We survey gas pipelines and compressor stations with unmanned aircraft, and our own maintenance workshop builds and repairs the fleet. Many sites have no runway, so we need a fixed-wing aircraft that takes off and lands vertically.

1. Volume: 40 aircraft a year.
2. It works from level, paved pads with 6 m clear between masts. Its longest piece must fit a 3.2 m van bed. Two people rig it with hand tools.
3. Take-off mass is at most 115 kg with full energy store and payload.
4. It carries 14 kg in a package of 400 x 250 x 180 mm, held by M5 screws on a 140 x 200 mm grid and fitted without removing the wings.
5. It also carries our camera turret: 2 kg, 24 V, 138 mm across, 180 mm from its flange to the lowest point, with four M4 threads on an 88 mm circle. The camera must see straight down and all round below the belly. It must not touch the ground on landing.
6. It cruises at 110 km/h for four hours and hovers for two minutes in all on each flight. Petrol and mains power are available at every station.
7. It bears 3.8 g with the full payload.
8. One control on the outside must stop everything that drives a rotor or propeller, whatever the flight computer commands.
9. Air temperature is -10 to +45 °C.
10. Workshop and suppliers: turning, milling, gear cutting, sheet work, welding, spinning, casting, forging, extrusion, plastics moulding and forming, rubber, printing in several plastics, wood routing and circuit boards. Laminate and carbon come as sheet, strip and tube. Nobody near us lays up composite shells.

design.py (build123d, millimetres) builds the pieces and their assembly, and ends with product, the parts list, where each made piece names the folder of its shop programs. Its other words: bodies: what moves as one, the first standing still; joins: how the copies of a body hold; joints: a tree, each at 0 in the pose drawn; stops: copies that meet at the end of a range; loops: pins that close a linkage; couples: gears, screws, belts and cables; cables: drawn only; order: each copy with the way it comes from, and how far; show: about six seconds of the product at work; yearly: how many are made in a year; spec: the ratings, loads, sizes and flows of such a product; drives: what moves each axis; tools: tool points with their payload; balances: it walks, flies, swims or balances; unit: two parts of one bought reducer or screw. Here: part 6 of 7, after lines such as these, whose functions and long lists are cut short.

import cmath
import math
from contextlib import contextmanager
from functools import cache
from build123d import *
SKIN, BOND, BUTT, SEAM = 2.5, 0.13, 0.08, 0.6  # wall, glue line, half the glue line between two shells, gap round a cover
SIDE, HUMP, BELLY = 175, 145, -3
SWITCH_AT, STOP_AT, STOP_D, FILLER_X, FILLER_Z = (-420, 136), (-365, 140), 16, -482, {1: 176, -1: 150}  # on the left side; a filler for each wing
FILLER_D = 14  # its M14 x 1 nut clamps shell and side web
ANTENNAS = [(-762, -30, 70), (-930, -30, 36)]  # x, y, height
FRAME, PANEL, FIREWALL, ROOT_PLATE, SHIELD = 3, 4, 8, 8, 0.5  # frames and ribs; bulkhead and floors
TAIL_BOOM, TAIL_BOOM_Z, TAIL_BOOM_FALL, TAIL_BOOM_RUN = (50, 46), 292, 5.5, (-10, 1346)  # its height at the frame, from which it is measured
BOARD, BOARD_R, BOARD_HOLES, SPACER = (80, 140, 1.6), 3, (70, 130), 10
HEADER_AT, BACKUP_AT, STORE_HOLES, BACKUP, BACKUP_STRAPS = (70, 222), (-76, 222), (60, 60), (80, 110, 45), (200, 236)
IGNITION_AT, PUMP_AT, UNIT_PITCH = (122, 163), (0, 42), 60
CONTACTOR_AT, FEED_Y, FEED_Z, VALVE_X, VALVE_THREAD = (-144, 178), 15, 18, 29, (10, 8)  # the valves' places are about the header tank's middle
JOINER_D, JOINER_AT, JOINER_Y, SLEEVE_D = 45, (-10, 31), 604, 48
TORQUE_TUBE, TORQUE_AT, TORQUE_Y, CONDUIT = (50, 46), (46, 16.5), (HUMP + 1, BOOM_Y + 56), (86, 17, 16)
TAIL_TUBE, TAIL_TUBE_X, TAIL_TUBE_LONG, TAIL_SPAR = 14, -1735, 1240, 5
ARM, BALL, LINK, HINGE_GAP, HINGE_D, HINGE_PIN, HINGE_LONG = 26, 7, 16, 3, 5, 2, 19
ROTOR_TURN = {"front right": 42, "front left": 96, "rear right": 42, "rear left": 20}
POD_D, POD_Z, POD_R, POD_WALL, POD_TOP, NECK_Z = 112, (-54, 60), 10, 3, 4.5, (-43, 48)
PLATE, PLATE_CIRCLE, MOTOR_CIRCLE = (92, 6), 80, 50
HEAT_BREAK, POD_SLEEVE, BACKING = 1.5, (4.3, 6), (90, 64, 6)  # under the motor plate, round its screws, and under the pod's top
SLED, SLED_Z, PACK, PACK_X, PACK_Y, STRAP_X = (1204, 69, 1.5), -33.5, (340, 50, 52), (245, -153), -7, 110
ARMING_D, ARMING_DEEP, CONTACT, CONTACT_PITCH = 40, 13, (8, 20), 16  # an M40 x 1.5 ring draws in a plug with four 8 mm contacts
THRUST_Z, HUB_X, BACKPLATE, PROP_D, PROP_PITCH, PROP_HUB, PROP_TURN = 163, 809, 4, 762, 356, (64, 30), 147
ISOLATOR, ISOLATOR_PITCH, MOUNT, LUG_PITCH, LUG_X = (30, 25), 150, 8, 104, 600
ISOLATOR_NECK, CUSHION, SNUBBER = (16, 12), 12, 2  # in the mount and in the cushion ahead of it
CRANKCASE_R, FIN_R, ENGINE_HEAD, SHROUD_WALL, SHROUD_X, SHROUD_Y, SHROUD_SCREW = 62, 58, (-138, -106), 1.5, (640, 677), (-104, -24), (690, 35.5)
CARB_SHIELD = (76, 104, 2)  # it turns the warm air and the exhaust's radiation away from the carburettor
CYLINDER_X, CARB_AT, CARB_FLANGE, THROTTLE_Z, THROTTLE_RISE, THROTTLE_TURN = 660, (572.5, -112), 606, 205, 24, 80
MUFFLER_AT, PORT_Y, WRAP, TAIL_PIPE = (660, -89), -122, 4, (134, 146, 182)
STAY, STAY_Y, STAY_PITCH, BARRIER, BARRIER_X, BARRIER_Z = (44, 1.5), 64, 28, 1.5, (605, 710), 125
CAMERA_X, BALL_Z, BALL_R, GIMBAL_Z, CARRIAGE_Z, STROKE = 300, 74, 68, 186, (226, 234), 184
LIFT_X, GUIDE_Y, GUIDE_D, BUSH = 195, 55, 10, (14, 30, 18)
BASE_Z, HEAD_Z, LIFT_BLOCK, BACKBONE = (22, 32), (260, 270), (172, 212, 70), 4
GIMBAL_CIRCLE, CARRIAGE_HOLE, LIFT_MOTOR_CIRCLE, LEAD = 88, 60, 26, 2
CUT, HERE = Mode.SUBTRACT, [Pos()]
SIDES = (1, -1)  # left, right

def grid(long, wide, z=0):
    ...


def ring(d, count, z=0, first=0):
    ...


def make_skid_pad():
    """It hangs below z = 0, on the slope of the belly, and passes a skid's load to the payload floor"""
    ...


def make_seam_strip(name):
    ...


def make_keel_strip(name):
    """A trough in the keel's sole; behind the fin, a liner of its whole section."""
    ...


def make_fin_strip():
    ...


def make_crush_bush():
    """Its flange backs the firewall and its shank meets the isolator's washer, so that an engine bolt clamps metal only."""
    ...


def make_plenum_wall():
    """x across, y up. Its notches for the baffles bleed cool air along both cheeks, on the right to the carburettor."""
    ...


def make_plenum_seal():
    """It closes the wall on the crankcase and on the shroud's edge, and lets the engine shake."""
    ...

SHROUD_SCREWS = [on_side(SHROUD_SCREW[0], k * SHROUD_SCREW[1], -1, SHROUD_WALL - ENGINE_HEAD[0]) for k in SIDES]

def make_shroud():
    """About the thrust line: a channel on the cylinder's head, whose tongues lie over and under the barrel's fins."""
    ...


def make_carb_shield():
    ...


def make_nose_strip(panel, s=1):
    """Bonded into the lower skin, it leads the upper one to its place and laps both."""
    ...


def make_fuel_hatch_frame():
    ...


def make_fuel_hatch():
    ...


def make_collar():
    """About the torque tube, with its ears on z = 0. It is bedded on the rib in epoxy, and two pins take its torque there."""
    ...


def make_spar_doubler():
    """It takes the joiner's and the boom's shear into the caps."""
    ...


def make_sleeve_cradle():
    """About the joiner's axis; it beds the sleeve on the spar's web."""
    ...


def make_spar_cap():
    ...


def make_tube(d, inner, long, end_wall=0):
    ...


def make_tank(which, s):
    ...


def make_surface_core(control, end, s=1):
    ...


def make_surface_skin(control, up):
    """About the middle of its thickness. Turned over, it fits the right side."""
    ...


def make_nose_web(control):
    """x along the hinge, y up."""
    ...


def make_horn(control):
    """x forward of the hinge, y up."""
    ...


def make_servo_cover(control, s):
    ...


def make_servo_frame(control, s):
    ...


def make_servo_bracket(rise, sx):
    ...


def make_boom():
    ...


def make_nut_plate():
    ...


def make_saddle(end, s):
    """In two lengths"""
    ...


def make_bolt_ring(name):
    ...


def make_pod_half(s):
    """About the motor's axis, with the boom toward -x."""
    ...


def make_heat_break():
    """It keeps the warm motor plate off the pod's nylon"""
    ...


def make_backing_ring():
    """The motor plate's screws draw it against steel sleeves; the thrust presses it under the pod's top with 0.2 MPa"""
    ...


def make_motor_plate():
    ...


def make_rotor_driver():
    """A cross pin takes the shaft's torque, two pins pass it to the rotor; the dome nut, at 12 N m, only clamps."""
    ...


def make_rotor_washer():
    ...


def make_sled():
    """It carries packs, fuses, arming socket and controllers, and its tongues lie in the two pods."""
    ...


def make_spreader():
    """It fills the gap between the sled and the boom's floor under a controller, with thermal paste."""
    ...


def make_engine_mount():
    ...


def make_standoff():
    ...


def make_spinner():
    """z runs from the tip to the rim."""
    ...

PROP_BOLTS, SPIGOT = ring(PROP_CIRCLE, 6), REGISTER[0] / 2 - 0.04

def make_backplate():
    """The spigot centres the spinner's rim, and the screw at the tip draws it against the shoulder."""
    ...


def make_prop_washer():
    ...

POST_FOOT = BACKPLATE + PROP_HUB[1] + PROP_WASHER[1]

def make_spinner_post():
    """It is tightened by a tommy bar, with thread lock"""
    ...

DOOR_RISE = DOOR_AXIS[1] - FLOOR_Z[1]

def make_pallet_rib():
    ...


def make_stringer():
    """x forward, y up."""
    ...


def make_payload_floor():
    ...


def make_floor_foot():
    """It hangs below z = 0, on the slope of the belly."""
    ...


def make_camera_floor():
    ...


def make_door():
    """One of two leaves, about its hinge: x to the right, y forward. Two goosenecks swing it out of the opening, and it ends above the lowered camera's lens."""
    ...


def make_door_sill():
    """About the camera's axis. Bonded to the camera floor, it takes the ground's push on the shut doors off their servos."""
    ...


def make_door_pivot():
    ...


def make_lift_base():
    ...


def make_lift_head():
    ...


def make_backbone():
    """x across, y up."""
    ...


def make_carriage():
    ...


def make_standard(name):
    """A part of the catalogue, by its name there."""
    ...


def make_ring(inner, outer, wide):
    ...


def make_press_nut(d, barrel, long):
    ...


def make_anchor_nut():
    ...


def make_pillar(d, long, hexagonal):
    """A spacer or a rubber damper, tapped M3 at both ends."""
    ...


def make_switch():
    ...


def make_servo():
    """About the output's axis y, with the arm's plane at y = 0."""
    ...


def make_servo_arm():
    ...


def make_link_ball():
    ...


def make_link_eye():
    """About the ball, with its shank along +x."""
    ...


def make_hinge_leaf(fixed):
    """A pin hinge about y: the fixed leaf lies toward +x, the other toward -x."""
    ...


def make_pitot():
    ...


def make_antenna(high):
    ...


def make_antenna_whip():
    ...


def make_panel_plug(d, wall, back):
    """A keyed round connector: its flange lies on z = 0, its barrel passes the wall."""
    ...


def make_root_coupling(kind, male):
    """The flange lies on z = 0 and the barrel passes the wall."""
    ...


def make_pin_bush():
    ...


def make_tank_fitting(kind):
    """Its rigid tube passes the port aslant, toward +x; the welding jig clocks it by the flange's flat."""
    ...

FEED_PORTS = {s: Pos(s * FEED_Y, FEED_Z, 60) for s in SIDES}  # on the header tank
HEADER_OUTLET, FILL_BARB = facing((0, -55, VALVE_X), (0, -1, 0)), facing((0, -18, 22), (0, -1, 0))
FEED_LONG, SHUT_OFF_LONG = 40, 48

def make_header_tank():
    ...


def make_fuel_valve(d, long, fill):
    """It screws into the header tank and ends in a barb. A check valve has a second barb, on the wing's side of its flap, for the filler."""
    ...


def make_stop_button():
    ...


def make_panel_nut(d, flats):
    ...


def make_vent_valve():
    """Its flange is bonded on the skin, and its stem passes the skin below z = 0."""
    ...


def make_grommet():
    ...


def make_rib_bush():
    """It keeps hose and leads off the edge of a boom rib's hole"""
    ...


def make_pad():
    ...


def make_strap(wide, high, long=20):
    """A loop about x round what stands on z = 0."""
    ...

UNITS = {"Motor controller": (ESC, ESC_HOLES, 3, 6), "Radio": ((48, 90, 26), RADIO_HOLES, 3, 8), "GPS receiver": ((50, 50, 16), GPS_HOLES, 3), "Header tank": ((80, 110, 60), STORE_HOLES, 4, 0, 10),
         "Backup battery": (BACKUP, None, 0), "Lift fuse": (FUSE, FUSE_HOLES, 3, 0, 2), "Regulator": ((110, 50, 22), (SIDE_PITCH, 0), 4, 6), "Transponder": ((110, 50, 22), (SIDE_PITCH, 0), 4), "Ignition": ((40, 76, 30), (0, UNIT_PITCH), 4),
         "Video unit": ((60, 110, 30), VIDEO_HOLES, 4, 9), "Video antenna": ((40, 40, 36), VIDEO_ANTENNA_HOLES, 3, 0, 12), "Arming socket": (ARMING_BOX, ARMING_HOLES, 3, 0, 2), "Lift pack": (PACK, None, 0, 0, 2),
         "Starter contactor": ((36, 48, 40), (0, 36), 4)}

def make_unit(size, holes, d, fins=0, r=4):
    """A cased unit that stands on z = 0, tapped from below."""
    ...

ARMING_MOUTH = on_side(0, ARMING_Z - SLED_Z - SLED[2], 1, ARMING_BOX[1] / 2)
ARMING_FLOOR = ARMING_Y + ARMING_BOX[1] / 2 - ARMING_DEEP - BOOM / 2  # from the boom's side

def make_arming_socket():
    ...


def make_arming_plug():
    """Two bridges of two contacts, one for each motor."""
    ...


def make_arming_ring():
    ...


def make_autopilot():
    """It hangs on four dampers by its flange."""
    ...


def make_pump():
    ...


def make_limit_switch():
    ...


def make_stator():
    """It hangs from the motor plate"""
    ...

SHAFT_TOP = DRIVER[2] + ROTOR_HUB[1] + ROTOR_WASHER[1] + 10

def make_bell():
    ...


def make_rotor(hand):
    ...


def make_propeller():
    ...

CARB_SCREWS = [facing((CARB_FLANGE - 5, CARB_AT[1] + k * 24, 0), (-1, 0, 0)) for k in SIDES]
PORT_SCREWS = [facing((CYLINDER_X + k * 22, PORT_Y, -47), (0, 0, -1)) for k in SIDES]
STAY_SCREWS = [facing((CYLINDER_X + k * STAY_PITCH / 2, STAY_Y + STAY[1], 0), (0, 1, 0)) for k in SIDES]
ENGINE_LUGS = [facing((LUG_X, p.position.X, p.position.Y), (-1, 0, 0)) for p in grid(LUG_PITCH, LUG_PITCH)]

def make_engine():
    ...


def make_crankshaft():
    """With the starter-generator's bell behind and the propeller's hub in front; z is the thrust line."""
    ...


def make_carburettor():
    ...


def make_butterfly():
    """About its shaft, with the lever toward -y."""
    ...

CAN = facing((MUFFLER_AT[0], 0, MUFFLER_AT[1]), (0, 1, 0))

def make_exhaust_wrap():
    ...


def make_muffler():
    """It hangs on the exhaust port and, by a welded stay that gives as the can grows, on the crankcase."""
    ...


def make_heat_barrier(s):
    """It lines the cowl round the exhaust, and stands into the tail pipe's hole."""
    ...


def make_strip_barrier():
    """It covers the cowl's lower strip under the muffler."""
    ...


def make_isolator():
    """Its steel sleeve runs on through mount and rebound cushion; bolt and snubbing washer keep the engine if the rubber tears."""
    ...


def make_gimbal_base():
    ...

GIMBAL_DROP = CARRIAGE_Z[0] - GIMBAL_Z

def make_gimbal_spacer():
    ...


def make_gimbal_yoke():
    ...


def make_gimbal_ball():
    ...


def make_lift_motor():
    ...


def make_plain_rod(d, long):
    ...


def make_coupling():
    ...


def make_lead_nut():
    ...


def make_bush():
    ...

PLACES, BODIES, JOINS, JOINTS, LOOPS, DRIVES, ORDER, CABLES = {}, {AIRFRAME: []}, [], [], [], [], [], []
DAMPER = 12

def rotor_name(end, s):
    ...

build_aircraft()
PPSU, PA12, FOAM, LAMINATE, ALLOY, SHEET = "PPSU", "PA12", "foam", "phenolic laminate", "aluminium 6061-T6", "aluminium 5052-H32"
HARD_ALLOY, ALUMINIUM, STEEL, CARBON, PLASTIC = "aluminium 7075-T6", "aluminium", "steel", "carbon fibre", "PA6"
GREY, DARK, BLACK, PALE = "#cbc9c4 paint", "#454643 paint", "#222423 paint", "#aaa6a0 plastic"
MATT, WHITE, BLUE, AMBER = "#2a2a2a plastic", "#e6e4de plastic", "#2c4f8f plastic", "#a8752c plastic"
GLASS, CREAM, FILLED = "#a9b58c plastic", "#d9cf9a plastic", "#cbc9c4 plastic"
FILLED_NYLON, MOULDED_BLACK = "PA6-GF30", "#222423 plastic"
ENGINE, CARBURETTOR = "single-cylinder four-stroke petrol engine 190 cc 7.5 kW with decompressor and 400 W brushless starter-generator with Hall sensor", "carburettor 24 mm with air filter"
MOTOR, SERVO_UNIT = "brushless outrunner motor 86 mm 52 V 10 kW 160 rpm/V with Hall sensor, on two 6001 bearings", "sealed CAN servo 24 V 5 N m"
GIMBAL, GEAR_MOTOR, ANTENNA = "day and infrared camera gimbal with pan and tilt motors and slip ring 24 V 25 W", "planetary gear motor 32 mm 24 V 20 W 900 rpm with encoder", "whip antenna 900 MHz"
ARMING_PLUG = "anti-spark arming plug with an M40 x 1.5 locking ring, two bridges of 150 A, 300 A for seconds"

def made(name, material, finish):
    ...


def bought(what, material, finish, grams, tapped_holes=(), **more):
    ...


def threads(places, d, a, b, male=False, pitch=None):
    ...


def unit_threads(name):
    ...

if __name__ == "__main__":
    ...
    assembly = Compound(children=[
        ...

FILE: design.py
        *[at * make_surface_core("aileron", -1, -1) for at in PLACES["Right outer aileron core"]],  # Right outer aileron core
        *[at * make_surface_core("elevator", -1) for at in PLACES["Inner elevator core"]],  # Inner elevator core
        *[at * make_surface_core("elevator", 1) for at in PLACES["Outer elevator core"]],  # Outer elevator core
        *[at * make_surface_core("rudder", 1) for at in PLACES["Lower rudder core"]],  # Lower rudder core
        *[at * make_surface_core("rudder", -1) for at in PLACES["Upper rudder core"]],  # Upper rudder core
        *[at * make_surface_skin("aileron", 1) for at in PLACES["Upper aileron skin"]],  # Upper aileron skin
        *[at * make_surface_skin("aileron", -1) for at in PLACES["Lower aileron skin"]],  # Lower aileron skin
        *[at * make_surface_skin("elevator", 1) for at in PLACES["Upper elevator skin"]],  # Upper elevator skin
        *[at * make_surface_skin("elevator", -1) for at in PLACES["Lower elevator skin"]],  # Lower elevator skin
        *[at * make_surface_skin("rudder", 1) for at in PLACES["Left rudder skin"]],  # Left rudder skin
        *[at * make_surface_skin("rudder", -1) for at in PLACES["Right rudder skin"]],  # Right rudder skin
        *[at * make_nose_web("aileron") for at in PLACES["Aileron nose web"]],  # Aileron nose web
        *[at * make_nose_web("elevator") for at in PLACES["Elevator nose web"]],  # Elevator nose web
        *[at * make_nose_web("rudder") for at in PLACES["Rudder nose web"]],  # Rudder nose web
        *[at * make_servo_cover("aileron", 1) for at in PLACES["Left aileron servo cover"]],  # Left aileron servo cover
        *[at * make_servo_frame("aileron", 1) for at in PLACES["Left aileron servo frame"]],  # Left aileron servo frame
        *[at * make_servo_cover("aileron", -1) for at in PLACES["Right aileron servo cover"]],  # Right aileron servo cover
        *[at * make_servo_frame("aileron", -1) for at in PLACES["Right aileron servo frame"]],  # Right aileron servo frame
        *[at * make_servo_cover("elevator", 1) for at in PLACES["Left elevator servo cover"]],  # Left elevator servo cover
        *[at * make_servo_frame("elevator", 1) for at in PLACES["Left elevator servo frame"]],  # Left elevator servo frame
        *[at * make_servo_cover("elevator", -1) for at in PLACES["Right elevator servo cover"]],  # Right elevator servo cover
        *[at * make_servo_frame("elevator", -1) for at in PLACES["Right elevator servo frame"]],  # Right elevator servo frame
        *[at * make_servo_cover("rudder", -1) for at in PLACES["Right rudder servo cover"]],  # Right rudder servo cover
        *[at * make_servo_frame("rudder", -1) for at in PLACES["Right rudder servo frame"]],  # Right rudder servo frame
        *[at * make_horn("aileron") for at in PLACES["Aileron horn"]],  # Aileron horn
        *[at * make_horn("elevator") for at in PLACES["Elevator horn"]],  # Elevator horn
        *[at * make_horn("rudder") for at in PLACES["Rudder horn"]],  # Rudder horn
        *[at * make_servo_bracket(THROTTLE_RISE, -1) for at in PLACES["Throttle servo bracket"]],  # Throttle servo bracket
        *[at * make_servo_bracket(DOOR_RISE, 1) for at in PLACES["Door servo bracket"]],  # Door servo bracket
        *[at * make_boom() for at in PLACES["Boom"]],  # Boom
        *[at * make_nut_plate() for at in PLACES["Nut plate"]],  # Nut plate
        *[at * make_sled() for at in PLACES["Battery sled"]],  # Battery sled
        *[at * make_spreader() for at in PLACES["Heat spreader"]],  # Heat spreader
        *[at * make_pod_half(1) for at in PLACES["Left pod half"]],  # Left pod half
        *[at * make_pod_half(-1) for at in PLACES["Right pod half"]],  # Right pod half
        *[at * make_saddle(1, 1) for at in PLACES["Left front saddle"]],  # Left front saddle
        *[at * make_saddle(-1, 1) for at in PLACES["Left rear saddle"]],  # Left rear saddle
        *[at * make_saddle(1, -1) for at in PLACES["Right front saddle"]],  # Right front saddle
        *[at * make_saddle(-1, -1) for at in PLACES["Right rear saddle"]],  # Right rear saddle
        *[at * make_motor_plate() for at in PLACES["Motor plate"]],  # Motor plate
        *[at * make_rotor_driver() for at in PLACES["Rotor driver"]],  # Rotor driver
        *[at * make_rotor_washer() for at in PLACES["Rotor washer"]],  # Rotor washer
        *[at * make_engine_mount() for at in PLACES["Engine mount"]],  # Engine mount
        *[at * make_standoff() for at in PLACES["Engine standoff"]],  # Engine standoff
        *[at * make_backplate() for at in PLACES["Spinner backplate"]],  # Spinner backplate
        *[at * make_prop_washer() for at in PLACES["Propeller washer"]],  # Propeller washer
        *[at * make_spinner_post() for at in PLACES["Spinner post"]],  # Spinner post
        *[at * make_lift_base() for at in PLACES["Lift base"]],  # Lift base
        *[at * make_lift_head() for at in PLACES["Lift head"]],  # Lift head
        *[at * make_carriage() for at in PLACES["Carriage"]],  # Carriage
        *[at * make_spinner() for at in PLACES["Spinner"]],  # Spinner
        *[at * make_backbone() for at in PLACES["Lift backbone"]],  # Lift backbone
        *[at * make_pallet_rib() for at in PLACES["Pallet rib"]],  # Pallet rib
        *[at * make_camera_floor() for at in PLACES["Camera floor"]],  # Camera floor
        *[at * make_door() for at in PLACES["Camera door"]],  # Camera door
        *[at * make_door_pivot() for at in PLACES["Door pivot"]],  # Door pivot
        *[at * make_spar_doubler() for at in PLACES["Spar doubler"]],  # Spar doubler
        *[at * make_sleeve_cradle() for at in PLACES["Sleeve cradle"]],  # Sleeve cradle
        *[at * make_stringer() for at in PLACES["Stringer"]],  # Stringer
        *[at * make_payload_floor() for at in PLACES["Payload floor"]],  # Payload floor
        *[at * make_floor_foot() for at in PLACES["Floor foot"]],  # Floor foot
        *[at * make_seam_strip("Back strip") for at in PLACES["Back strip"]],  # Back strip
        *[at * make_seam_strip("Belly strip") for at in PLACES["Belly strip"]],  # Belly strip
        *[at * make_seam_strip("Short belly strip") for at in PLACES["Short belly strip"]],  # Short belly strip
        *[at * make_seam_strip("Upper cowl strip") for at in PLACES["Upper cowl strip"]],  # Upper cowl strip
        *[at * make_seam_strip("Lower cowl strip") for at in PLACES["Lower cowl strip"]],  # Lower cowl strip
        *[at * make_keel_strip("Keel strip") for at in PLACES["Keel strip"]],  # Keel strip
        *[at * make_keel_strip("Keel liner") for at in PLACES["Keel liner"]],  # Keel liner
        *[at * make_fin_strip() for at in PLACES["Fin strip"]],  # Fin strip
        *[at * make_nose_strip("wing", 1) for at in PLACES["Left wing nose strip"]],  # Left wing nose strip
        *[at * make_nose_strip("wing", -1) for at in PLACES["Right wing nose strip"]],  # Right wing nose strip
        *[at * make_nose_strip("tail") for at in PLACES["Tail nose strip"]],  # Tail nose strip
        *[at * make_tank("inner", 1) for at in PLACES["Left inner tank"]],  # Left inner tank
        *[at * make_tank("outer", 1) for at in PLACES["Left outer tank"]],  # Left outer tank
        *[at * make_tank("inner", -1) for at in PLACES["Right inner tank"]],  # Right inner tank
        *[at * make_tank("outer", -1) for at in PLACES["Right outer tank"]],  # Right outer tank
        *[at * make_fuel_hatch_frame() for at in PLACES["Fuel hatch frame"]],  # Fuel hatch frame
        *[at * make_fuel_hatch() for at in PLACES["Fuel hatch"]],  # Fuel hatch
        *[at * make_collar() for at in PLACES["Torque collar"]],  # Torque collar
        *[at * make_bolt_ring("Bolt spacer") for at in PLACES["Bolt spacer"]],  # Bolt spacer
        *[at * make_bolt_ring("Boom pad") for at in PLACES["Boom pad"]],  # Boom pad
        *[at * make_heat_break() for at in PLACES["Heat break"]],  # Heat break
        *[at * make_backing_ring() for at in PLACES["Backing ring"]],  # Backing ring
        *[at * make_crush_bush() for at in PLACES["Crush bush"]],  # Crush bush
        *[at * make_plenum_wall() for at in PLACES["Plenum wall"]],  # Plenum wall
        *[at * make_plenum_seal() for at in PLACES["Plenum seal"]],  # Plenum seal
        *[at * make_shroud() for at in PLACES["Cooling shroud"]],  # Cooling shroud
        *[at * make_carb_shield() for at in PLACES["Carburettor shield"]],  # Carburettor shield
        *[at * make_skid_pad() for at in PLACES["Skid pad"]],  # Skid pad
        *[at * make_door_sill() for at in PLACES["Door sill"]],  # Door sill
        *[at * make_tube(JOINER_D, 38, 2 * JOINER_Y) for at in PLACES["Wing joiner"]],  # Wing joiner
        *[at * make_tube(SLEEVE_D, JOINER_D + 0.2, 2 * HUMP) for at in PLACES["Centre sleeve"]],  # Centre sleeve
        *[at * make_tube(SLEEVE_D, JOINER_D + 0.2, JOINER_Y - HUMP + 2, 1.8) for at in PLACES["Wing sleeve"]],  # Wing sleeve
        *[at * make_spar_cap() for at in PLACES["Spar cap"]],  # Spar cap
        *[at * make_tube(TAIL_TUBE, 10, TAIL_TUBE_LONG) for at in PLACES["Tail tube"]],  # Tail tube
        *[at * make_tube(*TORQUE_TUBE, TORQUE_Y[1] - TORQUE_Y[0]) for at in PLACES["Torque tube"]],  # Torque tube
        *[at * make_tube(*TAIL_BOOM, TAIL_BOOM_RUN[1] - TAIL_BOOM_RUN[0]) for at in PLACES["Tail boom"]],  # Tail boom
        *[at * make_pin_bush() for at in PLACES["Pin bush"]],  # Pin bush
        *[at * make_engine() for at in PLACES["Engine"]],  # Engine
        *[at * make_crankshaft() for at in PLACES["Crankshaft"]],  # Crankshaft
        *[at * make_carburettor() for at in PLACES["Carburettor"]],  # Carburettor
        *[at * make_butterfly() for at in PLACES["Butterfly"]],  # Butterfly
        *[at * make_muffler() for at in PLACES["Muffler"]],  # Muffler
        *[at * make_ring(20, 24, TAIL_PIPE[2] - TAIL_PIPE[0]) for at in PLACES["Tail pipe"]],  # Tail pipe
        *[at * make_exhaust_wrap() for at in PLACES["Exhaust wrap"]],  # Exhaust wrap
        *[at * make_isolator() for at in PLACES["Isolator"]],  # Isolator
        *[at * make_ring(ISOLATOR_NECK[1], ISOLATOR[0], CUSHION) for at in PLACES["Rebound cushion"]],  # Rebound cushion
        *[at * make_ring(8.4, ISOLATOR[0], SNUBBER) for at in PLACES["Snubbing washer"]],  # Snubbing washer
        *[at * make_heat_barrier(1) for at in PLACES["Left heat barrier"]],  # Left heat barrier
        *[at * make_heat_barrier(-1) for at in PLACES["Right heat barrier"]],  # Right heat barrier
        *[at * make_propeller() for at in PLACES["Propeller"]],  # Propeller
        *[at * make_pump() for at in PLACES["Fuel pump"]],  # Fuel pump
        *[at * make_unit(*UNITS["Ignition"]) for at in PLACES["Ignition"]],  # Ignition
        *[at * make_unit(*UNITS["Lift fuse"]) for at in PLACES["Lift fuse"]],  # Lift fuse
        *[at * make_unit(*UNITS["Regulator"]) for at in PLACES["Regulator"]],  # Regulator
        *[at * make_unit(*UNITS["Transponder"]) for at in PLACES["Transponder"]],  # Transponder
        *[at * make_unit(*UNITS["Radio"]) for at in PLACES["Radio"]],  # Radio
        *[at * make_unit(*UNITS["GPS receiver"]) for at in PLACES["GPS receiver"]],  # GPS receiver
        *[at * make_unit(*UNITS["Video unit"]) for at in PLACES["Video unit"]],  # Video unit
        *[at * make_unit(*UNITS["Video antenna"]) for at in PLACES["Video antenna"]],  # Video antenna
        *[at * make_unit(*UNITS["Motor controller"]) for at in PLACES["Motor controller"]],  # Motor controller
        *[at * make_unit(*UNITS["Lift pack"]) for at in PLACES["Lift pack"]],  # Lift pack
        *[at * make_unit(*UNITS["Backup battery"]) for at in PLACES["Backup battery"]],  # Backup battery
        *[at * make_strap(BACKUP[0], PANEL + BACKUP[2]) for at in PLACES["Backup strap"]],  # Backup strap
        *[at * make_pad() for at in PLACES["Pack pad"]],  # Pack pad
        *[at * make_grommet() for at in PLACES["Grommet"]],  # Grommet
        *[at * make_rib_bush() for at in PLACES["Rib bush"]],  # Rib bush
        *[at * make_panel_plug(FILLER_D, 14, 4) for at in PLACES["Filler coupling"]],  # Filler coupling
        *[at * make_panel_nut(FILLER_D, 17) for at in PLACES["Filler nut"]],  # Filler nut
        *[at * make_root_coupling("Fuel", False) for at in PLACES["Fuel socket"]],  # Fuel socket
        *[at * make_root_coupling("Fuel", True) for at in PLACES["Fuel plug"]],  # Fuel plug
        *[at * make_root_coupling("Air", False) for at in PLACES["Air socket"]],  # Air socket
        *[at * make_root_coupling("Air", True) for at in PLACES["Air plug"]],  # Air plug
        *[at * make_strap(PACK[1], SLED[2] + PACK[2]) for at in PLACES["Pack strap"]],  # Pack strap
        *[at * make_autopilot() for at in PLACES["Autopilot"]],  # Autopilot
        *[at * make_pillar(DAMPER, DAMPER, False) for at in PLACES["Damper"]],  # Damper
        *[at * make_pillar(5.5, SPACER, True) for at in PLACES["Board spacer"]],  # Board spacer
        *[at * make_switch() for at in PLACES["Master switch"]],  # Master switch
        *[at * make_root_coupling("Wing", False) for at in PLACES["Wing socket"]],  # Wing socket
        *[at * make_root_coupling("Wing", True) for at in PLACES["Wing plug"]],  # Wing plug
        *[at * make_antenna(ANTENNAS[0][2]) for at in PLACES["Data antenna"]],  # Data antenna
        *[at * make_antenna_whip() for at in PLACES["Antenna whip"]],  # Antenna whip
        *[at * make_antenna(ANTENNAS[1][2]) for at in PLACES["Transponder antenna"]],  # Transponder antenna
        *[at * make_pitot() for at in PLACES["Pitot probe"]],  # Pitot probe
        *[at * make_servo() for at in PLACES["Servo case"]],  # Servo case
        *[at * make_servo_arm() for at in PLACES["Servo arm"]],  # Servo arm
        *[at * make_link_eye() for at in PLACES["Link eye"]],  # Link eye
        *[at * make_link_ball() for at in PLACES["Link ball"]],  # Link ball
        *[at * make_hinge_leaf(True) for at in PLACES["Fixed hinge leaf"]],  # Fixed hinge leaf
        *[at * make_hinge_leaf(False) for at in PLACES["Moving hinge leaf"]],  # Moving hinge leaf
        *[at * make_stator() for at in PLACES["Motor stator"]],  # Motor stator
        *[at * make_bell() for at in PLACES["Motor bell"]],  # Motor bell
        *[at * make_ring(17.2, 28, 8) for at in PLACES["Motor bearing outer ring"]],  # Motor bearing outer ring
        *[at * make_ring(12, 17.1, 8) for at in PLACES["Motor bearing inner ring"]],  # Motor bearing inner ring
        *[at * make_rotor(1) for at in PLACES["Anticlockwise rotor"]],  # Anticlockwise rotor
        *[at * make_rotor(-1) for at in PLACES["Clockwise rotor"]],  # Clockwise rotor
        *[at * make_gimbal_base() for at in PLACES["Gimbal base"]],  # Gimbal base
        *[at * make_gimbal_yoke() for at in PLACES["Gimbal yoke"]],  # Gimbal yoke
        *[at * make_gimbal_ball() for at in PLACES["Camera ball"]],  # Camera ball
        *[at * make_lift_motor() for at in PLACES["Lift motor"]],  # Lift motor
        *[at * make_plain_rod(6, 36) for at in PLACES["Lift motor shaft"]],  # Lift motor shaft
        *[at * make_plain_rod(8, HEAD_Z[0] - BASE_Z[1] - 6) for at in PLACES["Lead screw"]],  # Lead screw
        *[at * make_lead_nut() for at in PLACES["Lead nut"]],  # Lead nut
        *[at * make_coupling() for at in PLACES["Coupling"]],  # Coupling
        *[at * make_plain_rod(GUIDE_D, HEAD_Z[1] - BASE_Z[0] - 4) for at in PLACES["Guide rod"]],  # Guide rod
        *[at * make_bush() for at in PLACES["Guide bush"]],  # Guide bush
        *[at * make_ring(GUIDE_D, 20, 10) for at in PLACES["Stop collar"]],  # Stop collar
        *[at * make_limit_switch() for at in PLACES["Limit switch"]],  # Limit switch
        *[at * make_ring(12.6, 22, 7) for at in PLACES["Screw bearing outer ring"]],  # Screw bearing outer ring
        *[at * make_ring(8, 12.5, 7) for at in PLACES["Screw bearing inner ring"]],  # Screw bearing inner ring
        *[at * make_press_nut(5, 6.5, PANEL) for at in PLACES["Payload nut M5"]],  # Payload nut M5
        *[at * make_anchor_nut() for at in PLACES["Anchor nut"]],  # Anchor nut
        *[at * make_strip_barrier() for at in PLACES["Strip heat barrier"]],  # Strip heat barrier
        *[at * make_tank_fitting("pick-up") for at in PLACES["Tank pick-up"]],  # Tank pick-up
        *[at * make_tank_fitting("vent") for at in PLACES["Tank vent"]],  # Tank vent
        *[at * make_vent_valve() for at in PLACES["Vent valve"]],  # Vent valve
        *[at * make_header_tank() for at in PLACES["Header tank"]],  # Header tank
        *[at * make_fuel_valve(14, FEED_LONG, True) for at in PLACES["Check valve"]],  # Check valve
        *[at * make_fuel_valve(22, SHUT_OFF_LONG, False) for at in PLACES["Shut-off valve"]],  # Shut-off valve
        *[at * make_stop_button() for at in PLACES["Stop button"]],  # Stop button
        *[at * make_panel_nut(STOP_D, 19) for at in PLACES["Panel nut"]],  # Panel nut
        *[at * make_unit(*UNITS["Starter contactor"]) for at in PLACES["Starter contactor"]],  # Starter contactor
        *[at * make_arming_socket() for at in PLACES["Arming socket"]],  # Arming socket
        *[at * make_arming_plug() for at in PLACES["Arming plug"]],  # Arming plug
        *[at * make_arming_ring() for at in PLACES["Arming ring"]],  # Arming ring
        *[at * make_ring(*POD_SLEEVE, POD_TOP) for at in PLACES["Pod sleeve"]],  # Pod sleeve
        *[at * make_gimbal_spacer() for at in PLACES["Gimbal spacer"]],  # Gimbal spacer
        *[at * make_standard("ISO7380 M3x6") for at in PLACES["Button screw M3x6 with nylon patch"]],  # Button screw M3x6 with nylon patch
        *[at * make_standard("ISO7380 M4x10") for at in PLACES["Button screw M4x10 with high-temperature thread lock"]],  # Button screw M4x10 with high-temperature thread lock
        *[at * make_standard("ISO7380 M4x16") for at in PLACES["Button screw M4x16 with thread lock"]],  # Button screw M4x16 with thread lock
        *[at * make_standard("ISO4762 M8x80") for at in PLACES["Cap screw M8x80"]],  # Cap screw M8x80
        *[at * make_standard("INSERT M3x4") for at in PLACES["Insert M3"]],  # Insert M3
        *[at * make_standard("ISO2338 6x14") for at in PLACES["Collar pin"]],  # Collar pin
        *[at * make_standard("ISO7380 M3x6") for at in PLACES["Button screw M3x6 with thread lock"]],  # Button screw M3x6 with thread lock
        *[at * make_standard("ISO7380 M3x8") for at in PLACES["Button screw M3x8 with thread lock"]],  # Button screw M3x8 with thread lock
        *[at * make_standard("ISO7380 M3x12") for at in PLACES["Button screw M3x12 with nylon patch"]],  # Button screw M3x12 with nylon patch
        *[at * make_standard("ISO7380 M3x16") for at in PLACES["Button screw M3x16"]],  # Button screw M3x16
        *[at * make_standard("ISO7380 M4x8") for at in PLACES["Button screw M4x8 with thread lock"]],  # Button screw M4x8 with thread lock
        *[at * make_standard("ISO7380 M4x8") for at in PLACES["Button screw M4x8 with nylon patch"]],  # Button screw M4x8 with nylon patch
        *[at * make_standard("ISO7380 M4x10") for at in PLACES["Button screw M4x10 with nylon patch"]],  # Button screw M4x10 with nylon patch
        *[at * make_standard("ISO7380 M4x12") for at in PLACES["Button screw M4x12 with thread lock"]],  # Button screw M4x12 with thread lock
        *[at * make_standard("ISO7380 M5x10") for at in PLACES["Button screw M5x10 with thread lock"]],  # Button screw M5x10 with thread lock
        *[at * make_standard("ISO7380 M5x14") for at in PLACES["Button screw M5x14 with thread lock"]],  # Button screw M5x14 with thread lock
        *[at * make_standard("ISO7380 M5x20") for at in PLACES["Button screw M5x20 with nylon patch"]],  # Button screw M5x20 with nylon patch
        *[at * make_standard("ISO4762 M3x10") for at in PLACES["Cap screw M3x10 with thread lock"]],  # Cap screw M3x10 with thread lock
        *[at * make_standard("ISO4762 M3x12") for at in PLACES["Cap screw M3x12 with thread lock"]],  # Cap screw M3x12 with thread lock
        *[at * make_standard("ISO4762 M3x16") for at in PLACES["Cap screw M3x16"]],  # Cap screw M3x16
        *[at * make_standard("ISO4762 M3x16") for at in PLACES["Cap screw M3x16 with thread lock"]],  # Cap screw M3x16 with thread lock
        *[at * make_standard("ISO4762 M4x12") for at in PLACES["Cap screw M4x12 with thread lock"]],  # Cap screw M4x12 with thread lock

        *[at * make_standard("ISO4762 M4x16") for at in PLACES["Cap screw M4x16 with thread lock"]],  # Cap screw M4x16 with thread lock
        *[at * make_standard("ISO4762 M4x25") for at in PLACES["Cap screw M4x25"]],  # Cap screw M4x25
        *[at * make_standard("ISO4762 M5x12") for at in PLACES["Cap screw M5x12 with high-temperature thread lock"]],  # Cap screw M5x12 with high-temperature thread lock
        *[at * make_standard("ISO4762 M4x16") for at in PLACES["Cap screw M4x16 with nylon patch"]],  # Cap screw M4x16 with nylon patch
        *[at * make_standard("ISO4762 M5x16") for at in PLACES["Cap screw M5x16 with high-temperature thread lock"]],  # Cap screw M5x16 with high-temperature thread lock
        *[at * make_standard("ISO4762 M5x50") for at in PLACES["Cap screw M5x50 with thread lock"]],  # Cap screw M5x50 with thread lock
        *[at * make_standard("ISO4762 M5x50") for at in PLACES["Cap screw M5x50 with nylon patch"]],  # Cap screw M5x50 with nylon patch
        *[at * make_standard("ISO4762 M6x35") for at in PLACES["Cap screw M6x35 with nylon patch"]],  # Cap screw M6x35 with nylon patch
        *[at * make_standard("ISO4762 M6x120") for at in PLACES["Cap screw M6x120 with thread lock"]],  # Cap screw M6x120 with thread lock
        *[at * make_standard("ISO4762 M8x45") for at in PLACES["Cap screw M8x45 with nylon patch"]],  # Cap screw M8x45 with nylon patch
        *[at * make_standard("ISO4762 M8x70") for at in PLACES["Cap screw M8x70 with nylon patch"]],  # Cap screw M8x70 with nylon patch
        *[at * make_standard("ISO10642 M4x20") for at in PLACES["Countersunk screw M4x20"]],  # Countersunk screw M4x20
        *[at * make_standard("DIN1587 M10") for at in PLACES["Dome nut M10 with thread lock"]],  # Dome nut M10 with thread lock
        *[at * make_standard("ISO10511 M3") for at in PLACES["Lock nut M3"]],  # Lock nut M3
        *[at * make_standard("ISO10511 M4") for at in PLACES["Lock nut M4"]],  # Lock nut M4
        *[at * make_standard("ISO10511 M8") for at in PLACES["Lock nut M8"]],  # Lock nut M8
        *[at * make_standard("TAPPING 2.9x9.5") for at in PLACES["Tapping screw 2.9x9.5"]],  # Tapping screw 2.9x9.5
        *[at * make_standard("TAPPING 2.9x13") for at in PLACES["Tapping screw 2.9x13"]],  # Tapping screw 2.9x13
        *[at * make_standard("TAPPING 2.9x19") for at in PLACES["Tapping screw 2.9x19"]],  # Tapping screw 2.9x19
        *[at * make_standard("ISO4035 M6") for at in PLACES["Thin nut M6"]],  # Thin nut M6
        *[at * make_standard("ISO7089 M4") for at in PLACES["Washer M4"]],  # Washer M4
        *[at * make_standard("ISO7089 M6") for at in PLACES["Washer M6"]],  # Washer M6
        *[at * make_standard("ISO7089 M8") for at in PLACES["Washer M8"]],  # Washer M8
        *[at * make_standard("ISO10642 M3x6") for at in PLACES["Countersunk screw M3x6 with thread lock"]],  # Countersunk screw M3x6 with thread lock
        *[at * make_standard("ISO10642 M3x10") for at in PLACES["Countersunk screw M3x10 with nylon patch"]],  # Countersunk screw M3x10 with nylon patch
        *[at * make_standard("INSERT M4x8") for at in PLACES["Insert M4"]],  # Insert M4
        *[at * make_standard("INSERT M6x12") for at in PLACES["Insert M6"]],  # Insert M6
        *[at * make_standard("CLINCH M3") for at in PLACES["Clinch nut M3"]],  # Clinch nut M3
        *[at * make_standard("ROD M3x62") for at in PLACES["Pushrod 62"]],  # Pushrod 62
        *[at * make_standard("ROD M3x92") for at in PLACES["Pushrod 92"]],  # Pushrod 92
        *[at * make_standard("ISO2338 8x24") for at in PLACES["Wing pin"]],  # Wing pin
        *[at * make_standard("ISO2338 3x16") for at in PLACES["Drive pin"]],  # Drive pin
        *[at * make_standard("ISO2338 4x20") for at in PLACES["Door pin"]],  # Door pin
        *[at * make_standard("ISO2338 4x30") for at in PLACES["Cross pin"]],  # Cross pin
    ])

ROTORS = [rotor_name(end, s) + " rotor" for end in SIDES for s in SIDES]


def spun(turns, propeller, **more):
    return {"move": {**{name: 360 * turns for name in ROTORS}, "propeller": 360 * propeller, **more}}


def parked(turns, propeller, **more):
    """The lift rotors stand fore and aft."""
    along = {rotor_name(end, s) + " rotor": 360 * turns - end * s * ROTOR_TURN[rotor_name(end, s)] for end in SIDES for s in SIDES}
    return spun(turns, propeller, **along, **more)


def steered(roll, pitch, yaw):
    return {"left aileron": roll, "right aileron": -roll, "left elevator": pitch, "right elevator": pitch, "rudder": yaw}


product = {
    "name": "Fixed-wing VTOL aircraft",
    "yearly": 40,
    "pieces": {
        "Left fuselage half": made("Left fuselage half", PPSU, GREY),
        "Right fuselage half": made("Right fuselage half", PPSU, GREY),
        "Pallet": made("Pallet", PPSU, GREY),
        "Tail hatch": made("Tail hatch", PA12, GREY),
        "Left cowl half": made("Left cowl half", PPSU, GREY),
        "Left baffle frame": made("Left baffle frame", PA12, MATT),
        "Right cowl half": made("Right cowl half", PPSU, GREY),
        "Right baffle frame": made("Right baffle frame", PA12, MATT),
        "Fin cap": made("Fin cap", PA12, GREY),
        "Rear fin cap": made("Rear fin cap", PA12, GREY),
        "Fin spar": made("Fin spar", ALLOY, ALUMINIUM),
        "Tail skid": made("Tail skid", PA12, GREY),
        "Belly skid": made("Belly skid", "HDPE", "#b9b7b2 plastic"),
        "Firewall": made("Firewall", LAMINATE, GLASS),
        "Heat shield": made("Heat shield", "stainless steel 304", STEEL),
        "Front wing frame": made("Front wing frame", LAMINATE, GLASS),
        "Rear wing frame": made("Rear wing frame", LAMINATE, GLASS),
        "Bulkhead": made("Bulkhead", LAMINATE, GLASS),
        "Front former": made("Front former", LAMINATE, GLASS),
        "Rear former": made("Rear former", LAMINATE, GLASS),
        "Root plate": made("Root plate", LAMINATE, GLASS),
        "Wing lock": made("Wing lock", ALLOY, ALUMINIUM),
        "Wing stud": made("Wing stud", HARD_ALLOY, ALUMINIUM),
        "Left longeron": made("Left longeron", ALLOY, ALUMINIUM),
        "Left side web": made("Left side web", LAMINATE, GLASS),
        "Right side web": made("Right side web", LAMINATE, GLASS),
        "Firewall post": made("Firewall post", ALLOY, ALUMINIUM),
        "Tail spigot": made("Tail spigot", ALLOY, ALUMINIUM),
        "Front yoke": made("Front yoke", ALLOY, ALUMINIUM),
        "Rear yoke": made("Rear yoke", ALLOY, ALUMINIUM),
        "Left cowl bracket": made("Left cowl bracket", ALLOY, ALUMINIUM),
        "Left baffle": made("Left baffle", SHEET, BLACK),
        "Right longeron": made("Right longeron", ALLOY, ALUMINIUM),
        "Right cowl bracket": made("Right cowl bracket", ALLOY, ALUMINIUM),
        "Right baffle": made("Right baffle", SHEET, BLACK),
        "Cleat": made("Cleat", ALLOY, ALUMINIUM),
        "Battery stop": made("Battery stop", ALLOY, ALUMINIUM),
        "Fin post": made("Fin post", LAMINATE, GLASS),
        "Avionics tray": made("Avionics tray", LAMINATE, AMBER),
        "Power board": made("Power board", "FR4", "green"),
        "Left upper wing skin": made("Left upper wing skin", LAMINATE, GREY),
        "Left lower wing skin": made("Left lower wing skin", LAMINATE, GREY),
        "Left tip plate": made("Left tip plate", LAMINATE, DARK),
        "Right upper wing skin": made("Right upper wing skin", LAMINATE, GREY),
        "Right lower wing skin": made("Right lower wing skin", LAMINATE, GREY),
        "Right tip plate": made("Right tip plate", LAMINATE, DARK),
        "Root rib": made("Root rib", ALLOY, ALUMINIUM),
        "Nose rib A": made("Nose rib A", LAMINATE, GLASS),
        "Nose rib B": made("Nose rib B", LAMINATE, GLASS),
        "Inner boom rib": made("Inner boom rib", ALLOY, ALUMINIUM),
        "Outer boom rib": made("Outer boom rib", ALLOY, ALUMINIUM),
        "Nose rib C": made("Nose rib C", LAMINATE, GLASS),
        "Aileron rib": made("Aileron rib", LAMINATE, GLASS),
        "Pitot rib": made("Pitot rib", LAMINATE, GLASS),
        "Outer rib A": made("Outer rib A", LAMINATE, GLASS),
        "Outer rib B": made("Outer rib B", LAMINATE, GLASS),
        "Tip rib": made("Tip rib", LAMINATE, GLASS),
        "Spar web": made("Spar web", LAMINATE, GLASS),
        "Rear spar": made("Rear spar", LAMINATE, GLASS),
        "Edge strip": made("Edge strip", LAMINATE, GREY),
        "Left upper nose core": made("Left upper nose core", FOAM, CREAM),
        "Left upper rear core": made("Left upper rear core", FOAM, CREAM),
        "Left lower nose core": made("Left lower nose core", FOAM, CREAM),
        "Left lower rear core": made("Left lower rear core", FOAM, CREAM),
        "Right upper nose core": made("Right upper nose core", FOAM, CREAM),
        "Right upper rear core": made("Right upper rear core", FOAM, CREAM),
        "Right lower nose core": made("Right lower nose core", FOAM, CREAM),
        "Right lower rear core": made("Right lower rear core", FOAM, CREAM),
        "Aileron spar": made("Aileron spar", LAMINATE, GREY),
        "Front hardpoint": made("Front hardpoint", ALLOY, ALUMINIUM),
        "Rear hardpoint": made("Rear hardpoint", ALLOY, ALUMINIUM),
        "Pitot block": made("Pitot block", PA12, WHITE),
        "Left upper tail skin": made("Left upper tail skin", LAMINATE, GREY),
        "Left lower tail skin": made("Left lower tail skin", LAMINATE, GREY),
        "Right upper tail skin": made("Right upper tail skin", LAMINATE, GREY),
        "Right lower tail skin": made("Right lower tail skin", LAMINATE, GREY),
        "Tail block": made("Tail block", PA12, WHITE),
        "Elevator spar": made("Elevator spar", LAMINATE, GREY),
        "Tail rib A": made("Tail rib A", LAMINATE, GLASS),
        "Tail rib B": made("Tail rib B", LAMINATE, GLASS),
        "Tail rib C": made("Tail rib C", LAMINATE, GLASS),
        "Tail tip rib": made("Tail tip rib", LAMINATE, GREY),
        "Left inner aileron core": made("Left inner aileron core", FOAM, FILLED),
        "Left outer aileron core": made("Left outer aileron core", FOAM, FILLED),
        "Right inner aileron core": made("Right inner aileron core", FOAM, FILLED),
        "Right outer aileron core": made("Right outer aileron core", FOAM, FILLED),
        "Inner elevator core": made("Inner elevator core", FOAM, FILLED),
        "Outer elevator core": made("Outer elevator core", FOAM, FILLED),
        "Lower rudder core": made("Lower rudder core", FOAM, FILLED),
        "Upper rudder core": made("Upper rudder core", FOAM, FILLED),
        "Upper aileron skin": made("Upper aileron skin", LAMINATE, GREY),
        "Lower aileron skin": made("Lower aileron skin", LAMINATE, GREY),
        "Upper elevator skin": made("Upper elevator skin", LAMINATE, GREY),
        "Lower elevator skin": made("Lower elevator skin", LAMINATE, GREY),
        "Left rudder skin": made("Left rudder skin", LAMINATE, GREY),
        "Right rudder skin": made("Right rudder skin", LAMINATE, GREY),
        "Aileron nose web": made("Aileron nose web", LAMINATE, GREY),
        "Elevator nose web": made("Elevator nose web", LAMINATE, GREY),
        "Rudder nose web": made("Rudder nose web", LAMINATE, GREY),
        "Left aileron servo cover": made("Left aileron servo cover", PA12, GREY),
        "Left aileron servo frame": made("Left aileron servo frame", PA12, WHITE),
        "Right aileron servo cover": made("Right aileron servo cover", PA12, GREY),
        "Right aileron servo frame": made("Right aileron servo frame", PA12, WHITE),
        "Left elevator servo cover": made("Left elevator servo cover", PA12, GREY),
        "Left elevator servo frame": made("Left elevator servo frame", PA12, WHITE),
        "Right elevator servo cover": made("Right elevator servo cover", PA12, GREY),
        "Right elevator servo frame": made("Right elevator servo frame", PA12, WHITE),
        "Right rudder servo cover": made("Right rudder servo cover", PA12, GREY),
        "Right rudder servo frame": made("Right rudder servo frame", PA12, WHITE),
        "Aileron horn": made("Aileron horn", LAMINATE, AMBER),
        "Elevator horn": made("Elevator horn", LAMINATE, DARK),
        "Rudder horn": made("Rudder horn", LAMINATE, DARK),
        "Throttle servo bracket": made("Throttle servo bracket", PA12, WHITE),
        "Door servo bracket": made("Door servo bracket", PA12, WHITE),
        "Boom": made("Boom", LAMINATE, BLACK),
        "Nut plate": made("Nut plate", ALLOY, ALUMINIUM),
        "Battery sled": made("Battery sled", SHEET, ALUMINIUM),
        "Heat spreader": made("Heat spreader", SHEET, ALUMINIUM),
        "Left pod half": made("Left pod half", FILLED_NYLON, MOULDED_BLACK),
        "Right pod half": made("Right pod half", FILLED_NYLON, MOULDED_BLACK),
        "Left front saddle": made("Left front saddle", PA12, DARK),
        "Left rear saddle": made("Left rear saddle", PA12, DARK),
        "Right front saddle": made("Right front saddle", PA12, DARK),
        "Right rear saddle": made("Right rear saddle", PA12, DARK),
        "Motor plate": made("Motor plate", ALLOY, BLACK),
        "Rotor driver": made("Rotor driver", HARD_ALLOY, ALUMINIUM),
        "Rotor washer": made("Rotor washer", ALLOY, ALUMINIUM),
        "Engine mount": made("Engine mount", ALLOY, ALUMINIUM),
        "Engine standoff": made("Engine standoff", ALLOY, ALUMINIUM),
        "Spinner backplate": made("Spinner backplate", ALLOY, ALUMINIUM),
        "Propeller washer": made("Propeller washer", ALLOY, ALUMINIUM),
        "Spinner post": made("Spinner post", ALLOY, ALUMINIUM),
        "Lift base": made("Lift base", ALLOY, ALUMINIUM),
        "Lift head": made("Lift head", ALLOY, ALUMINIUM),
        "Carriage": made("Carriage", ALLOY, ALUMINIUM),
        "Spinner": made("Spinner", "aluminium 3003-H14", "polished aluminium"),
        "Lift backbone": made("Lift backbone", SHEET, ALUMINIUM),
        "Pallet rib": made("Pallet rib", LAMINATE, GLASS),
        "Camera floor": made("Camera floor", LAMINATE, GLASS),
        "Camera door": made("Camera door", PA12, GREY),
        "Door pivot": made("Door pivot", PA12, WHITE),
        "Spar doubler": made("Spar doubler", LAMINATE, GLASS),
        "Sleeve cradle": made("Sleeve cradle", PA12, WHITE),
        "Stringer": made("Stringer", LAMINATE, GLASS),
        "Payload floor": made("Payload floor", LAMINATE, GLASS),
        "Floor foot": made("Floor foot", PA12, WHITE),
        "Back strip": made("Back strip", PPSU, WHITE),
        "Belly strip": made("Belly strip", PPSU, WHITE),
        "Short belly strip": made("Short belly strip", PPSU, WHITE),
        "Upper cowl strip": made("Upper cowl strip", PPSU, WHITE),
        "Lower cowl strip": made("Lower cowl strip", PPSU, WHITE),
        "Keel strip": made("Keel strip", PA12, WHITE),
        "Keel liner": made("Keel liner", PA12, WHITE),
        "Fin strip": made("Fin strip", PA12, WHITE),
        "Left wing nose strip": made("Left wing nose strip", LAMINATE, GLASS),
        "Right wing nose strip": made("Right wing nose strip", LAMINATE, GLASS),
        "Tail nose strip": made("Tail nose strip", LAMINATE, GLASS),
        "Left inner tank": made("Left inner tank", PLASTIC, WHITE),
        "Left outer tank": made("Left outer tank", PLASTIC, WHITE),
        "Right inner tank": made("Right inner tank", PLASTIC, WHITE),
        "Right outer tank": made("Right outer tank", PLASTIC, WHITE),
        "Fuel hatch frame": made("Fuel hatch frame", PA12, WHITE),
        "Fuel hatch": made("Fuel hatch", PA12, GREY),
        "Torque collar": made("Torque collar", ALLOY, ALUMINIUM),
        "Bolt spacer": made("Bolt spacer", HARD_ALLOY, ALUMINIUM),
        "Boom pad": made("Boom pad", HARD_ALLOY, ALUMINIUM),
        "Heat break": made("Heat break", LAMINATE, MATT),
        "Backing ring": made("Backing ring", ALLOY, ALUMINIUM),
        "Crush bush": made("Crush bush", ALLOY, ALUMINIUM),
        "Plenum wall": made("Plenum wall", LAMINATE, MATT),
        "Plenum seal": made("Plenum seal", "rubber FKM", "black rubber"),
        "Cooling shroud": made("Cooling shroud", SHEET, BLACK),
        "Carburettor shield": made("Carburettor shield", SHEET, ALUMINIUM),
        "Skid pad": made("Skid pad", PA12, WHITE),
        "Door sill": made("Door sill", PA12, WHITE),
        "Wing joiner": bought("carbon tube 45 x 38", CARBON, MATT, 850),
        "Centre sleeve": bought("carbon joiner sleeve 48 x 45.2, 290 long", CARBON, MATT, 92),
        "Wing sleeve": bought("carbon joiner sleeve 48 x 45.2, 461 long, one end plugged", CARBON, MATT, 146),
        "Spar cap": bought("pultruded carbon strip 25 x 3", CARBON, MATT, 281),
        "Tail tube": bought("carbon tube 14 x 10", CARBON, MATT, 145),
        "Torque tube": bought("carbon tube 50 x 46, wound at 45 degrees", CARBON, MATT, 367),
        "Tail boom": bought("carbon tube 50 x 46", CARBON, MATT, 634),
        "Pin bush": bought("flanged sintered bronze bush 8 x 12 x 14", "bronze", "bronze", 6),
        "Engine": bought(ENGINE, ALUMINIUM, ALUMINIUM, 7900, threads(ENGINE_LUGS, 6, 0, -19) + threads(STAY_SCREWS, 5, -STAY[1], -15) + threads(PORT_SCREWS, 5, -5, -17)
                         + threads(CARB_SCREWS, 5, -5 - CARB_SHIELD[2], -17) + threads(SHROUD_SCREWS, 4, -SHROUD_WALL, -12)),
        "Crankshaft": bought(ENGINE, STEEL, STEEL, 2200, threads(PROP_BOLTS, 5, HUB_X, HUB_X - 13) + threads(HERE, 10, HUB_X + POST_FOOT - 4, HUB_X + POST_FOOT + 12, True)),
        "Carburettor": bought(CARBURETTOR, ALUMINIUM, ALUMINIUM, 260),
        "Butterfly": bought(CARBURETTOR, "brass", "brass", 25),
        "Muffler": bought("stainless muffler for a 190 cc engine", STEEL, STEEL, 740, threads([CAN], 20, *TAIL_PIPE[:2], True, 1)),
        "Tail pipe": bought("stainless tail pipe M20 x 1", STEEL, STEEL, 50, threads(HERE, 20, 0, TAIL_PIPE[1] - TAIL_PIPE[0], pitch=1)),
        "Exhaust wrap": bought("glass-fibre exhaust wrap 50 mm, two layers", "glass-fibre fabric", "grey fabric", 120),
        "Isolator": bought("centre-bonded rubber mount 30 x 25 on a steel sleeve for M8", "rubber", "black rubber", 42),
        "Rebound cushion": bought("rubber rebound cushion 30 x 12", "rubber", "black rubber", 9),
        "Snubbing washer": bought("snubbing washer 8.4 x 30 x 2", STEEL, "zinc steel", 10),
        "Left heat barrier": bought("self-adhesive aluminised glass-fibre heat barrier 1.5 mm", "glass-fibre fabric", ALUMINIUM, 22),
        "Right heat barrier": bought("self-adhesive aluminised glass-fibre heat barrier 1.5 mm", "glass-fibre fabric", ALUMINIUM, 22),
        "Propeller": bought("carbon propeller 30 x 14 inch", CARBON, "#77736e plastic", 290),
        "Fuel pump": bought("fuel pump with filter 24 V 8 W", ALUMINIUM, ALUMINIUM, 190, threads(grid(UNIT_PITCH, 0), 4, 0, 9)),
        "Ignition": bought("capacitor ignition with crank pickup 24 V 10 W", ALUMINIUM, ALUMINIUM, 160, unit_threads("Ignition")),
        "Lift fuse": bought("bolt-down fuse 70 V 250 A in its holder", PLASTIC, MATT, 35, unit_threads("Lift fuse")),
        "Regulator": bought("starter-generator controller and regulator 24 V 400 W, 80 A to crank, with CAN and propeller parking", ALUMINIUM, MATT, 320, unit_threads("Regulator")),
        "Transponder": bought("transponder with ADS-B 24 V 8 W", ALUMINIUM, ALUMINIUM, 150, unit_threads("Transponder")),
        "Radio": bought("data radio 24 V 6 W", ALUMINIUM, ALUMINIUM, 140, unit_threads("Radio")),
        "GPS receiver": bought("GNSS receiver with antenna and compass 5 V 1 W", PLASTIC, WHITE, 50, unit_threads("GPS receiver")),
        "Video unit": bought("video transmitter and payload controller 24 V 20 W", ALUMINIUM, MATT, 300, unit_threads("Video unit")),
        "Video antenna": bought("omnidirectional C-band antenna 50 ohm in its radome", PLASTIC, WHITE, 35, unit_threads("Video antenna")),
        "Motor controller": bought("brushless controller 14S 52 V 300 A with rotor parking and an isolated enable input that feeds its gate drivers, cooled through its base", ALUMINIUM, MATT, 270, unit_threads("Motor controller")),
        "Lift pack": bought("lithium polymer pack 14S 52 V 5.5 Ah 50 C with protection, balancer and thermistor", PLASTIC, BLUE, 1900),
        "Backup battery": bought("lithium polymer pack 6S 22 V 5 Ah 25 C with protection, thermistor and a fused starter outlet", PLASTIC, BLUE, 720),
        "Backup strap": bought("hook and loop battery strap 20 x 300", "fabric", "black fabric", 6, flexible=True),
        "Pack pad": bought("self-adhesive foam pad 30 x 24 x 11", "foam", "black foam", 1),
        "Rib bush": bought("nylon open cable bush 16 x 14", PLASTIC, MATT, 0.5),
        "Grommet": bought("silicone sleeve grommet 26", "silicone rubber", "black rubber", 4),
        "Filler coupling": bought("dry-break fuel filler 6 mm, M14 x 1, with an FKM seal under its flange", ALUMINIUM, ALUMINIUM, 12, threads(HERE, FILLER_D, -2, -13, True, 1)),
        "Filler nut": bought("panel nut M14 x 1", ALUMINIUM, ALUMINIUM, 1, threads(HERE, FILLER_D, 0, 3, pitch=1)),
        "Fuel socket": bought("blind-mate dry-break fuel socket 6 mm", ALUMINIUM, ALUMINIUM, 9),
        "Fuel plug": bought("blind-mate dry-break fuel plug 6 mm", ALUMINIUM, ALUMINIUM, 8),
        "Air socket": bought("blind-mate air socket 4 mm", ALUMINIUM, ALUMINIUM, 4),
        "Air plug": bought("blind-mate air plug 4 mm", ALUMINIUM, ALUMINIUM, 4),
        "Pack strap": bought("hook and loop battery strap 20 x 250", "fabric", "black fabric", 6, flexible=True),
        "Autopilot": bought("autopilot with inertial and air data sensors 24 V 4 W", ALUMINIUM, MATT, 230),
        "Damper": bought("rubber damper 12 x 12, M3 sockets", "rubber", "black rubber", 3, threads(HERE, 3, 0, 5.6) + threads(HERE, 3, 12, 6.4)),
        "Board spacer": bought("hexagon spacer M3 x 10", "brass", "brass", 2, threads(HERE, 3, 0, SPACER)),
        "Master switch": bought("sealed toggle switch 28 V 20 A", STEEL, STEEL, 12, threads(HERE, 6, -SKIN, 5, True)),
        "Wing socket": bought("keyed blind-mate socket, 8 poles", ALUMINIUM, MATT, 22),
        "Wing plug": bought("keyed blind-mate plug, 8 poles", ALUMINIUM, MATT, 20),
        "Data antenna": bought(ANTENNA, "brass", WHITE, 16, threads(HERE, 6, 0, -12, True)),
        "Antenna whip": bought(ANTENNA, PLASTIC, MATT, 4),
        "Transponder antenna": bought("stub antenna 1090 MHz", "brass", WHITE, 14, threads(HERE, 6, 0, -12, True)),
        "Pitot probe": bought("pitot-static probe 8 x 340", ALUMINIUM, "#a9a7a2 paint", 30),
        "Servo case": bought(SERVO_UNIT, ALUMINIUM, MATT, 78),
        "Servo arm": bought(SERVO_UNIT, ALUMINIUM, MATT, 6, threads([Plane.XZ.location], 3, 2, -8)),
        "Link eye": bought("aluminium ball link M3", ALUMINIUM, MATT, 2, threads([Plane.YZ.location], 3, LINK - 9, LINK)),
        "Link ball": bought("aluminium ball link M3", "brass", "brass", 1),
        "Fixed hinge leaf": bought("aluminium pin hinge 5 x 38 with a 2 mm stainless pin", ALUMINIUM, GREY, 1.1),
        "Moving hinge leaf": bought("aluminium pin hinge 5 x 38 with a 2 mm stainless pin", ALUMINIUM, GREY, 1.1),
        "Motor stator": bought(MOTOR, ALUMINIUM, "copper", 780, threads(ring(MOTOR_CIRCLE, 4, first=45), 5, POD_Z[1], POD_Z[1] - 11)),
        "Motor bell": bought(MOTOR, ALUMINIUM, ALUMINIUM, 530, threads(HERE, 10, SHAFT_TOP - 14, SHAFT_TOP, True)),
        "Motor bearing outer ring": bought(MOTOR, STEEL, STEEL, 15),
        "Motor bearing inner ring": bought(MOTOR, STEEL, STEEL, 7),
        "Anticlockwise rotor": bought("carbon rotor 29 x 12 inch, anticlockwise", CARBON, PALE, 140),
        "Clockwise rotor": bought("carbon rotor 29 x 12 inch, clockwise", CARBON, PALE, 140),
        "Gimbal base": bought(GIMBAL, ALUMINIUM, DARK, 450, threads(ring(GIMBAL_CIRCLE, 4, first=45), 4, GIMBAL_Z, GIMBAL_Z - 10)),
        "Gimbal yoke": bought(GIMBAL, ALUMINIUM, DARK, 600),
        "Camera ball": bought(GIMBAL, ALUMINIUM, DARK, 950),
        "Lift motor": bought(GEAR_MOTOR, STEEL, STEEL, 230, threads(ring(LIFT_MOTOR_CIRCLE, 4, first=45), 3, 0, 7)),
        "Lift motor shaft": bought(GEAR_MOTOR, STEEL, STEEL, 8),
        "Lead screw": bought("lead screw Tr8 x 2 with nut", STEEL, STEEL, 72),
        "Lead nut": bought("lead screw Tr8 x 2 with nut", "brass", "brass", 12),
        "Coupling": bought("clamp coupling 6 to 8", ALUMINIUM, ALUMINIUM, 14),
        "Guide rod": bought("hardened stainless guide shaft 10 h6", "stainless steel", STEEL, 150),
        "Guide bush": bought("flanged sintered bronze bush 10 x 14 x 30", "bronze", "bronze", 17),
        "Stop collar": bought("clamp collar 10", ALUMINIUM, ALUMINIUM, 6),
        "Limit switch": bought("inductive proximity switch M8 24 V, 2 mm on any metal", STEEL, STEEL, 12, threads(HERE, 8, 0, -BACKBONE - 3, True, 1)),
        "Screw bearing outer ring": {"bought": "BEARING 608"},
        "Screw bearing inner ring": {"bought": "BEARING 608"},
        "Payload nut M5": bought("flanged press nut M5 x 4, knurled for laminate", STEEL, "zinc steel", 2, threads(HERE, 5, 1.2, -PANEL)),
        "Anchor nut": bought("bonded anchor nut M4, base 30 x 12", STEEL, STEEL, 4, threads(HERE, 4, 0, 5)),
        "Strip heat barrier": bought("self-adhesive aluminised glass-fibre heat barrier 1.5 mm", "glass-fibre fabric", ALUMINIUM, 3),
        "Tank pick-up": bought("weld-in tank fitting 6 mm with a rigid dip tube, 26 long", PLASTIC, WHITE, 1.3),
        "Tank vent": bought("weld-in tank fitting 6 mm with a rigid dip tube, 112 long", PLASTIC, WHITE, 2.2),
        "Vent valve": bought("flanged roll-over vent valve for petrol, opening outward at 20 mbar and inward at 3", ALUMINIUM, ALUMINIUM, 9),
        "Header tank": bought("header tank 0.4 l with a bleed screw", "HDPE", WHITE, 150, unit_threads("Header tank") + threads([*FEED_PORTS.values(), HEADER_OUTLET], VALVE_THREAD[0], 0, -VALVE_THREAD[1] - 1, pitch=1)),
        "Check valve": bought("flap check valve for petrol 6 mm, M10 x 1, with a filling branch", ALUMINIUM, ALUMINIUM, 14, threads(HERE, VALVE_THREAD[0], 0, -VALVE_THREAD[1], True, 1)),
        "Shut-off valve": bought("normally closed solenoid valve for petrol 24 V 3 W, M10 x 1", ALUMINIUM, ALUMINIUM, 60, threads(HERE, VALVE_THREAD[0], 0, -VALVE_THREAD[1], True, 1)),
        "Stop button": bought("sealed latching emergency stop button 16 mm, three break contacts 28 V 3 A", PLASTIC, "#c0281e plastic", 18, threads(HERE, STOP_D, 0, -12, True, 1)),
        "Panel nut": bought("panel nut M16 x 1", "brass", "brass", 3, threads(HERE, STOP_D, 0, 3, pitch=1)),
        "Starter contactor": bought("sealed normally open contactor 100 A, coil 24 V 2 W with its diode", PLASTIC, MATT, 110, unit_threads("Starter contactor")),
        "Arming socket": bought("arming socket M40, four 8 mm contacts of 150 A, 300 A for seconds, with charging and data pins", PLASTIC, MATT, 130, unit_threads("Arming socket") + threads([ARMING_MOUTH], ARMING_D, 0, -ARMING_DEEP, pitch=1.5)),
        "Arming plug": bought(ARMING_PLUG, PLASTIC, MATT, 65),
        "Arming ring": bought(ARMING_PLUG, ALUMINIUM, MATT, 22, threads(HERE, ARMING_D, ARMING_FLOOR + 3, 0, True, 1.5)),
        "Pod sleeve": bought("stainless spacer 4.3 x 6 x 4.5", "stainless steel", STEEL, 0.5),
        "Gimbal spacer": bought("hexagon spacer M4 x 40, male and female", ALUMINIUM, ALUMINIUM, 6, threads(HERE, 4, 0, -8, True) + threads(HERE, 4, GIMBAL_DROP, GIMBAL_DROP - 10)),
        "Button screw M3x6 with nylon patch": {"bought": "ISO7380 M3x6"},
        "Button screw M4x10 with high-temperature thread lock": {"bought": "ISO7380 M4x10"},
        "Button screw M4x16 with thread lock": {"bought": "ISO7380 M4x16"},
        "Cap screw M8x80": {"bought": "ISO4762 M8x80"},
        "Insert M3": {"bought": "INSERT M3x4"},
        "Collar pin": {"bought": "ISO2338 6x14"},
        "Button screw M3x6 with thread lock": {"bought": "ISO7380 M3x6"},
        "Button screw M3x8 with thread lock": {"bought": "ISO7380 M3x8"},
        "Button screw M3x12 with nylon patch": {"bought": "ISO7380 M3x12"},
        "Button screw M3x16": {"bought": "ISO7380 M3x16"},
        "Button screw M4x8 with thread lock": {"bought": "ISO7380 M4x8"},
        "Button screw M4x8 with nylon patch": {"bought": "ISO7380 M4x8"},
        "Button screw M4x10 with nylon patch": {"bought": "ISO7380 M4x10"},
        "Button screw M4x12 with thread lock": {"bought": "ISO7380 M4x12"},
        "Button screw M5x10 with thread lock": {"bought": "ISO7380 M5x10"},
        "Button screw M5x14 with thread lock": {"bought": "ISO7380 M5x14"},
        "Button screw M5x20 with nylon patch": {"bought": "ISO7380 M5x20"},
        "Cap screw M3x10 with thread lock": {"bought": "ISO4762 M3x10"},
        "Cap screw M3x12 with thread lock": {"bought": "ISO4762 M3x12"},
        "Cap screw M3x16": {"bought": "ISO4762 M3x16"},
        "Cap screw M3x16 with thread lock": {"bought": "ISO4762 M3x16"},
        "Cap screw M4x12 with thread lock": {"bought": "ISO4762 M4x12"},
        "Cap screw M4x16 with thread lock": {"bought": "ISO4762 M4x16"},
        "Cap screw M4x25": {"bought": "ISO4762 M4x25"},
        "Cap screw M5x12 with high-temperature thread lock": {"bought": "ISO4762 M5x12"},
        "Cap screw M4x16 with nylon patch": {"bought": "ISO4762 M4x16"},
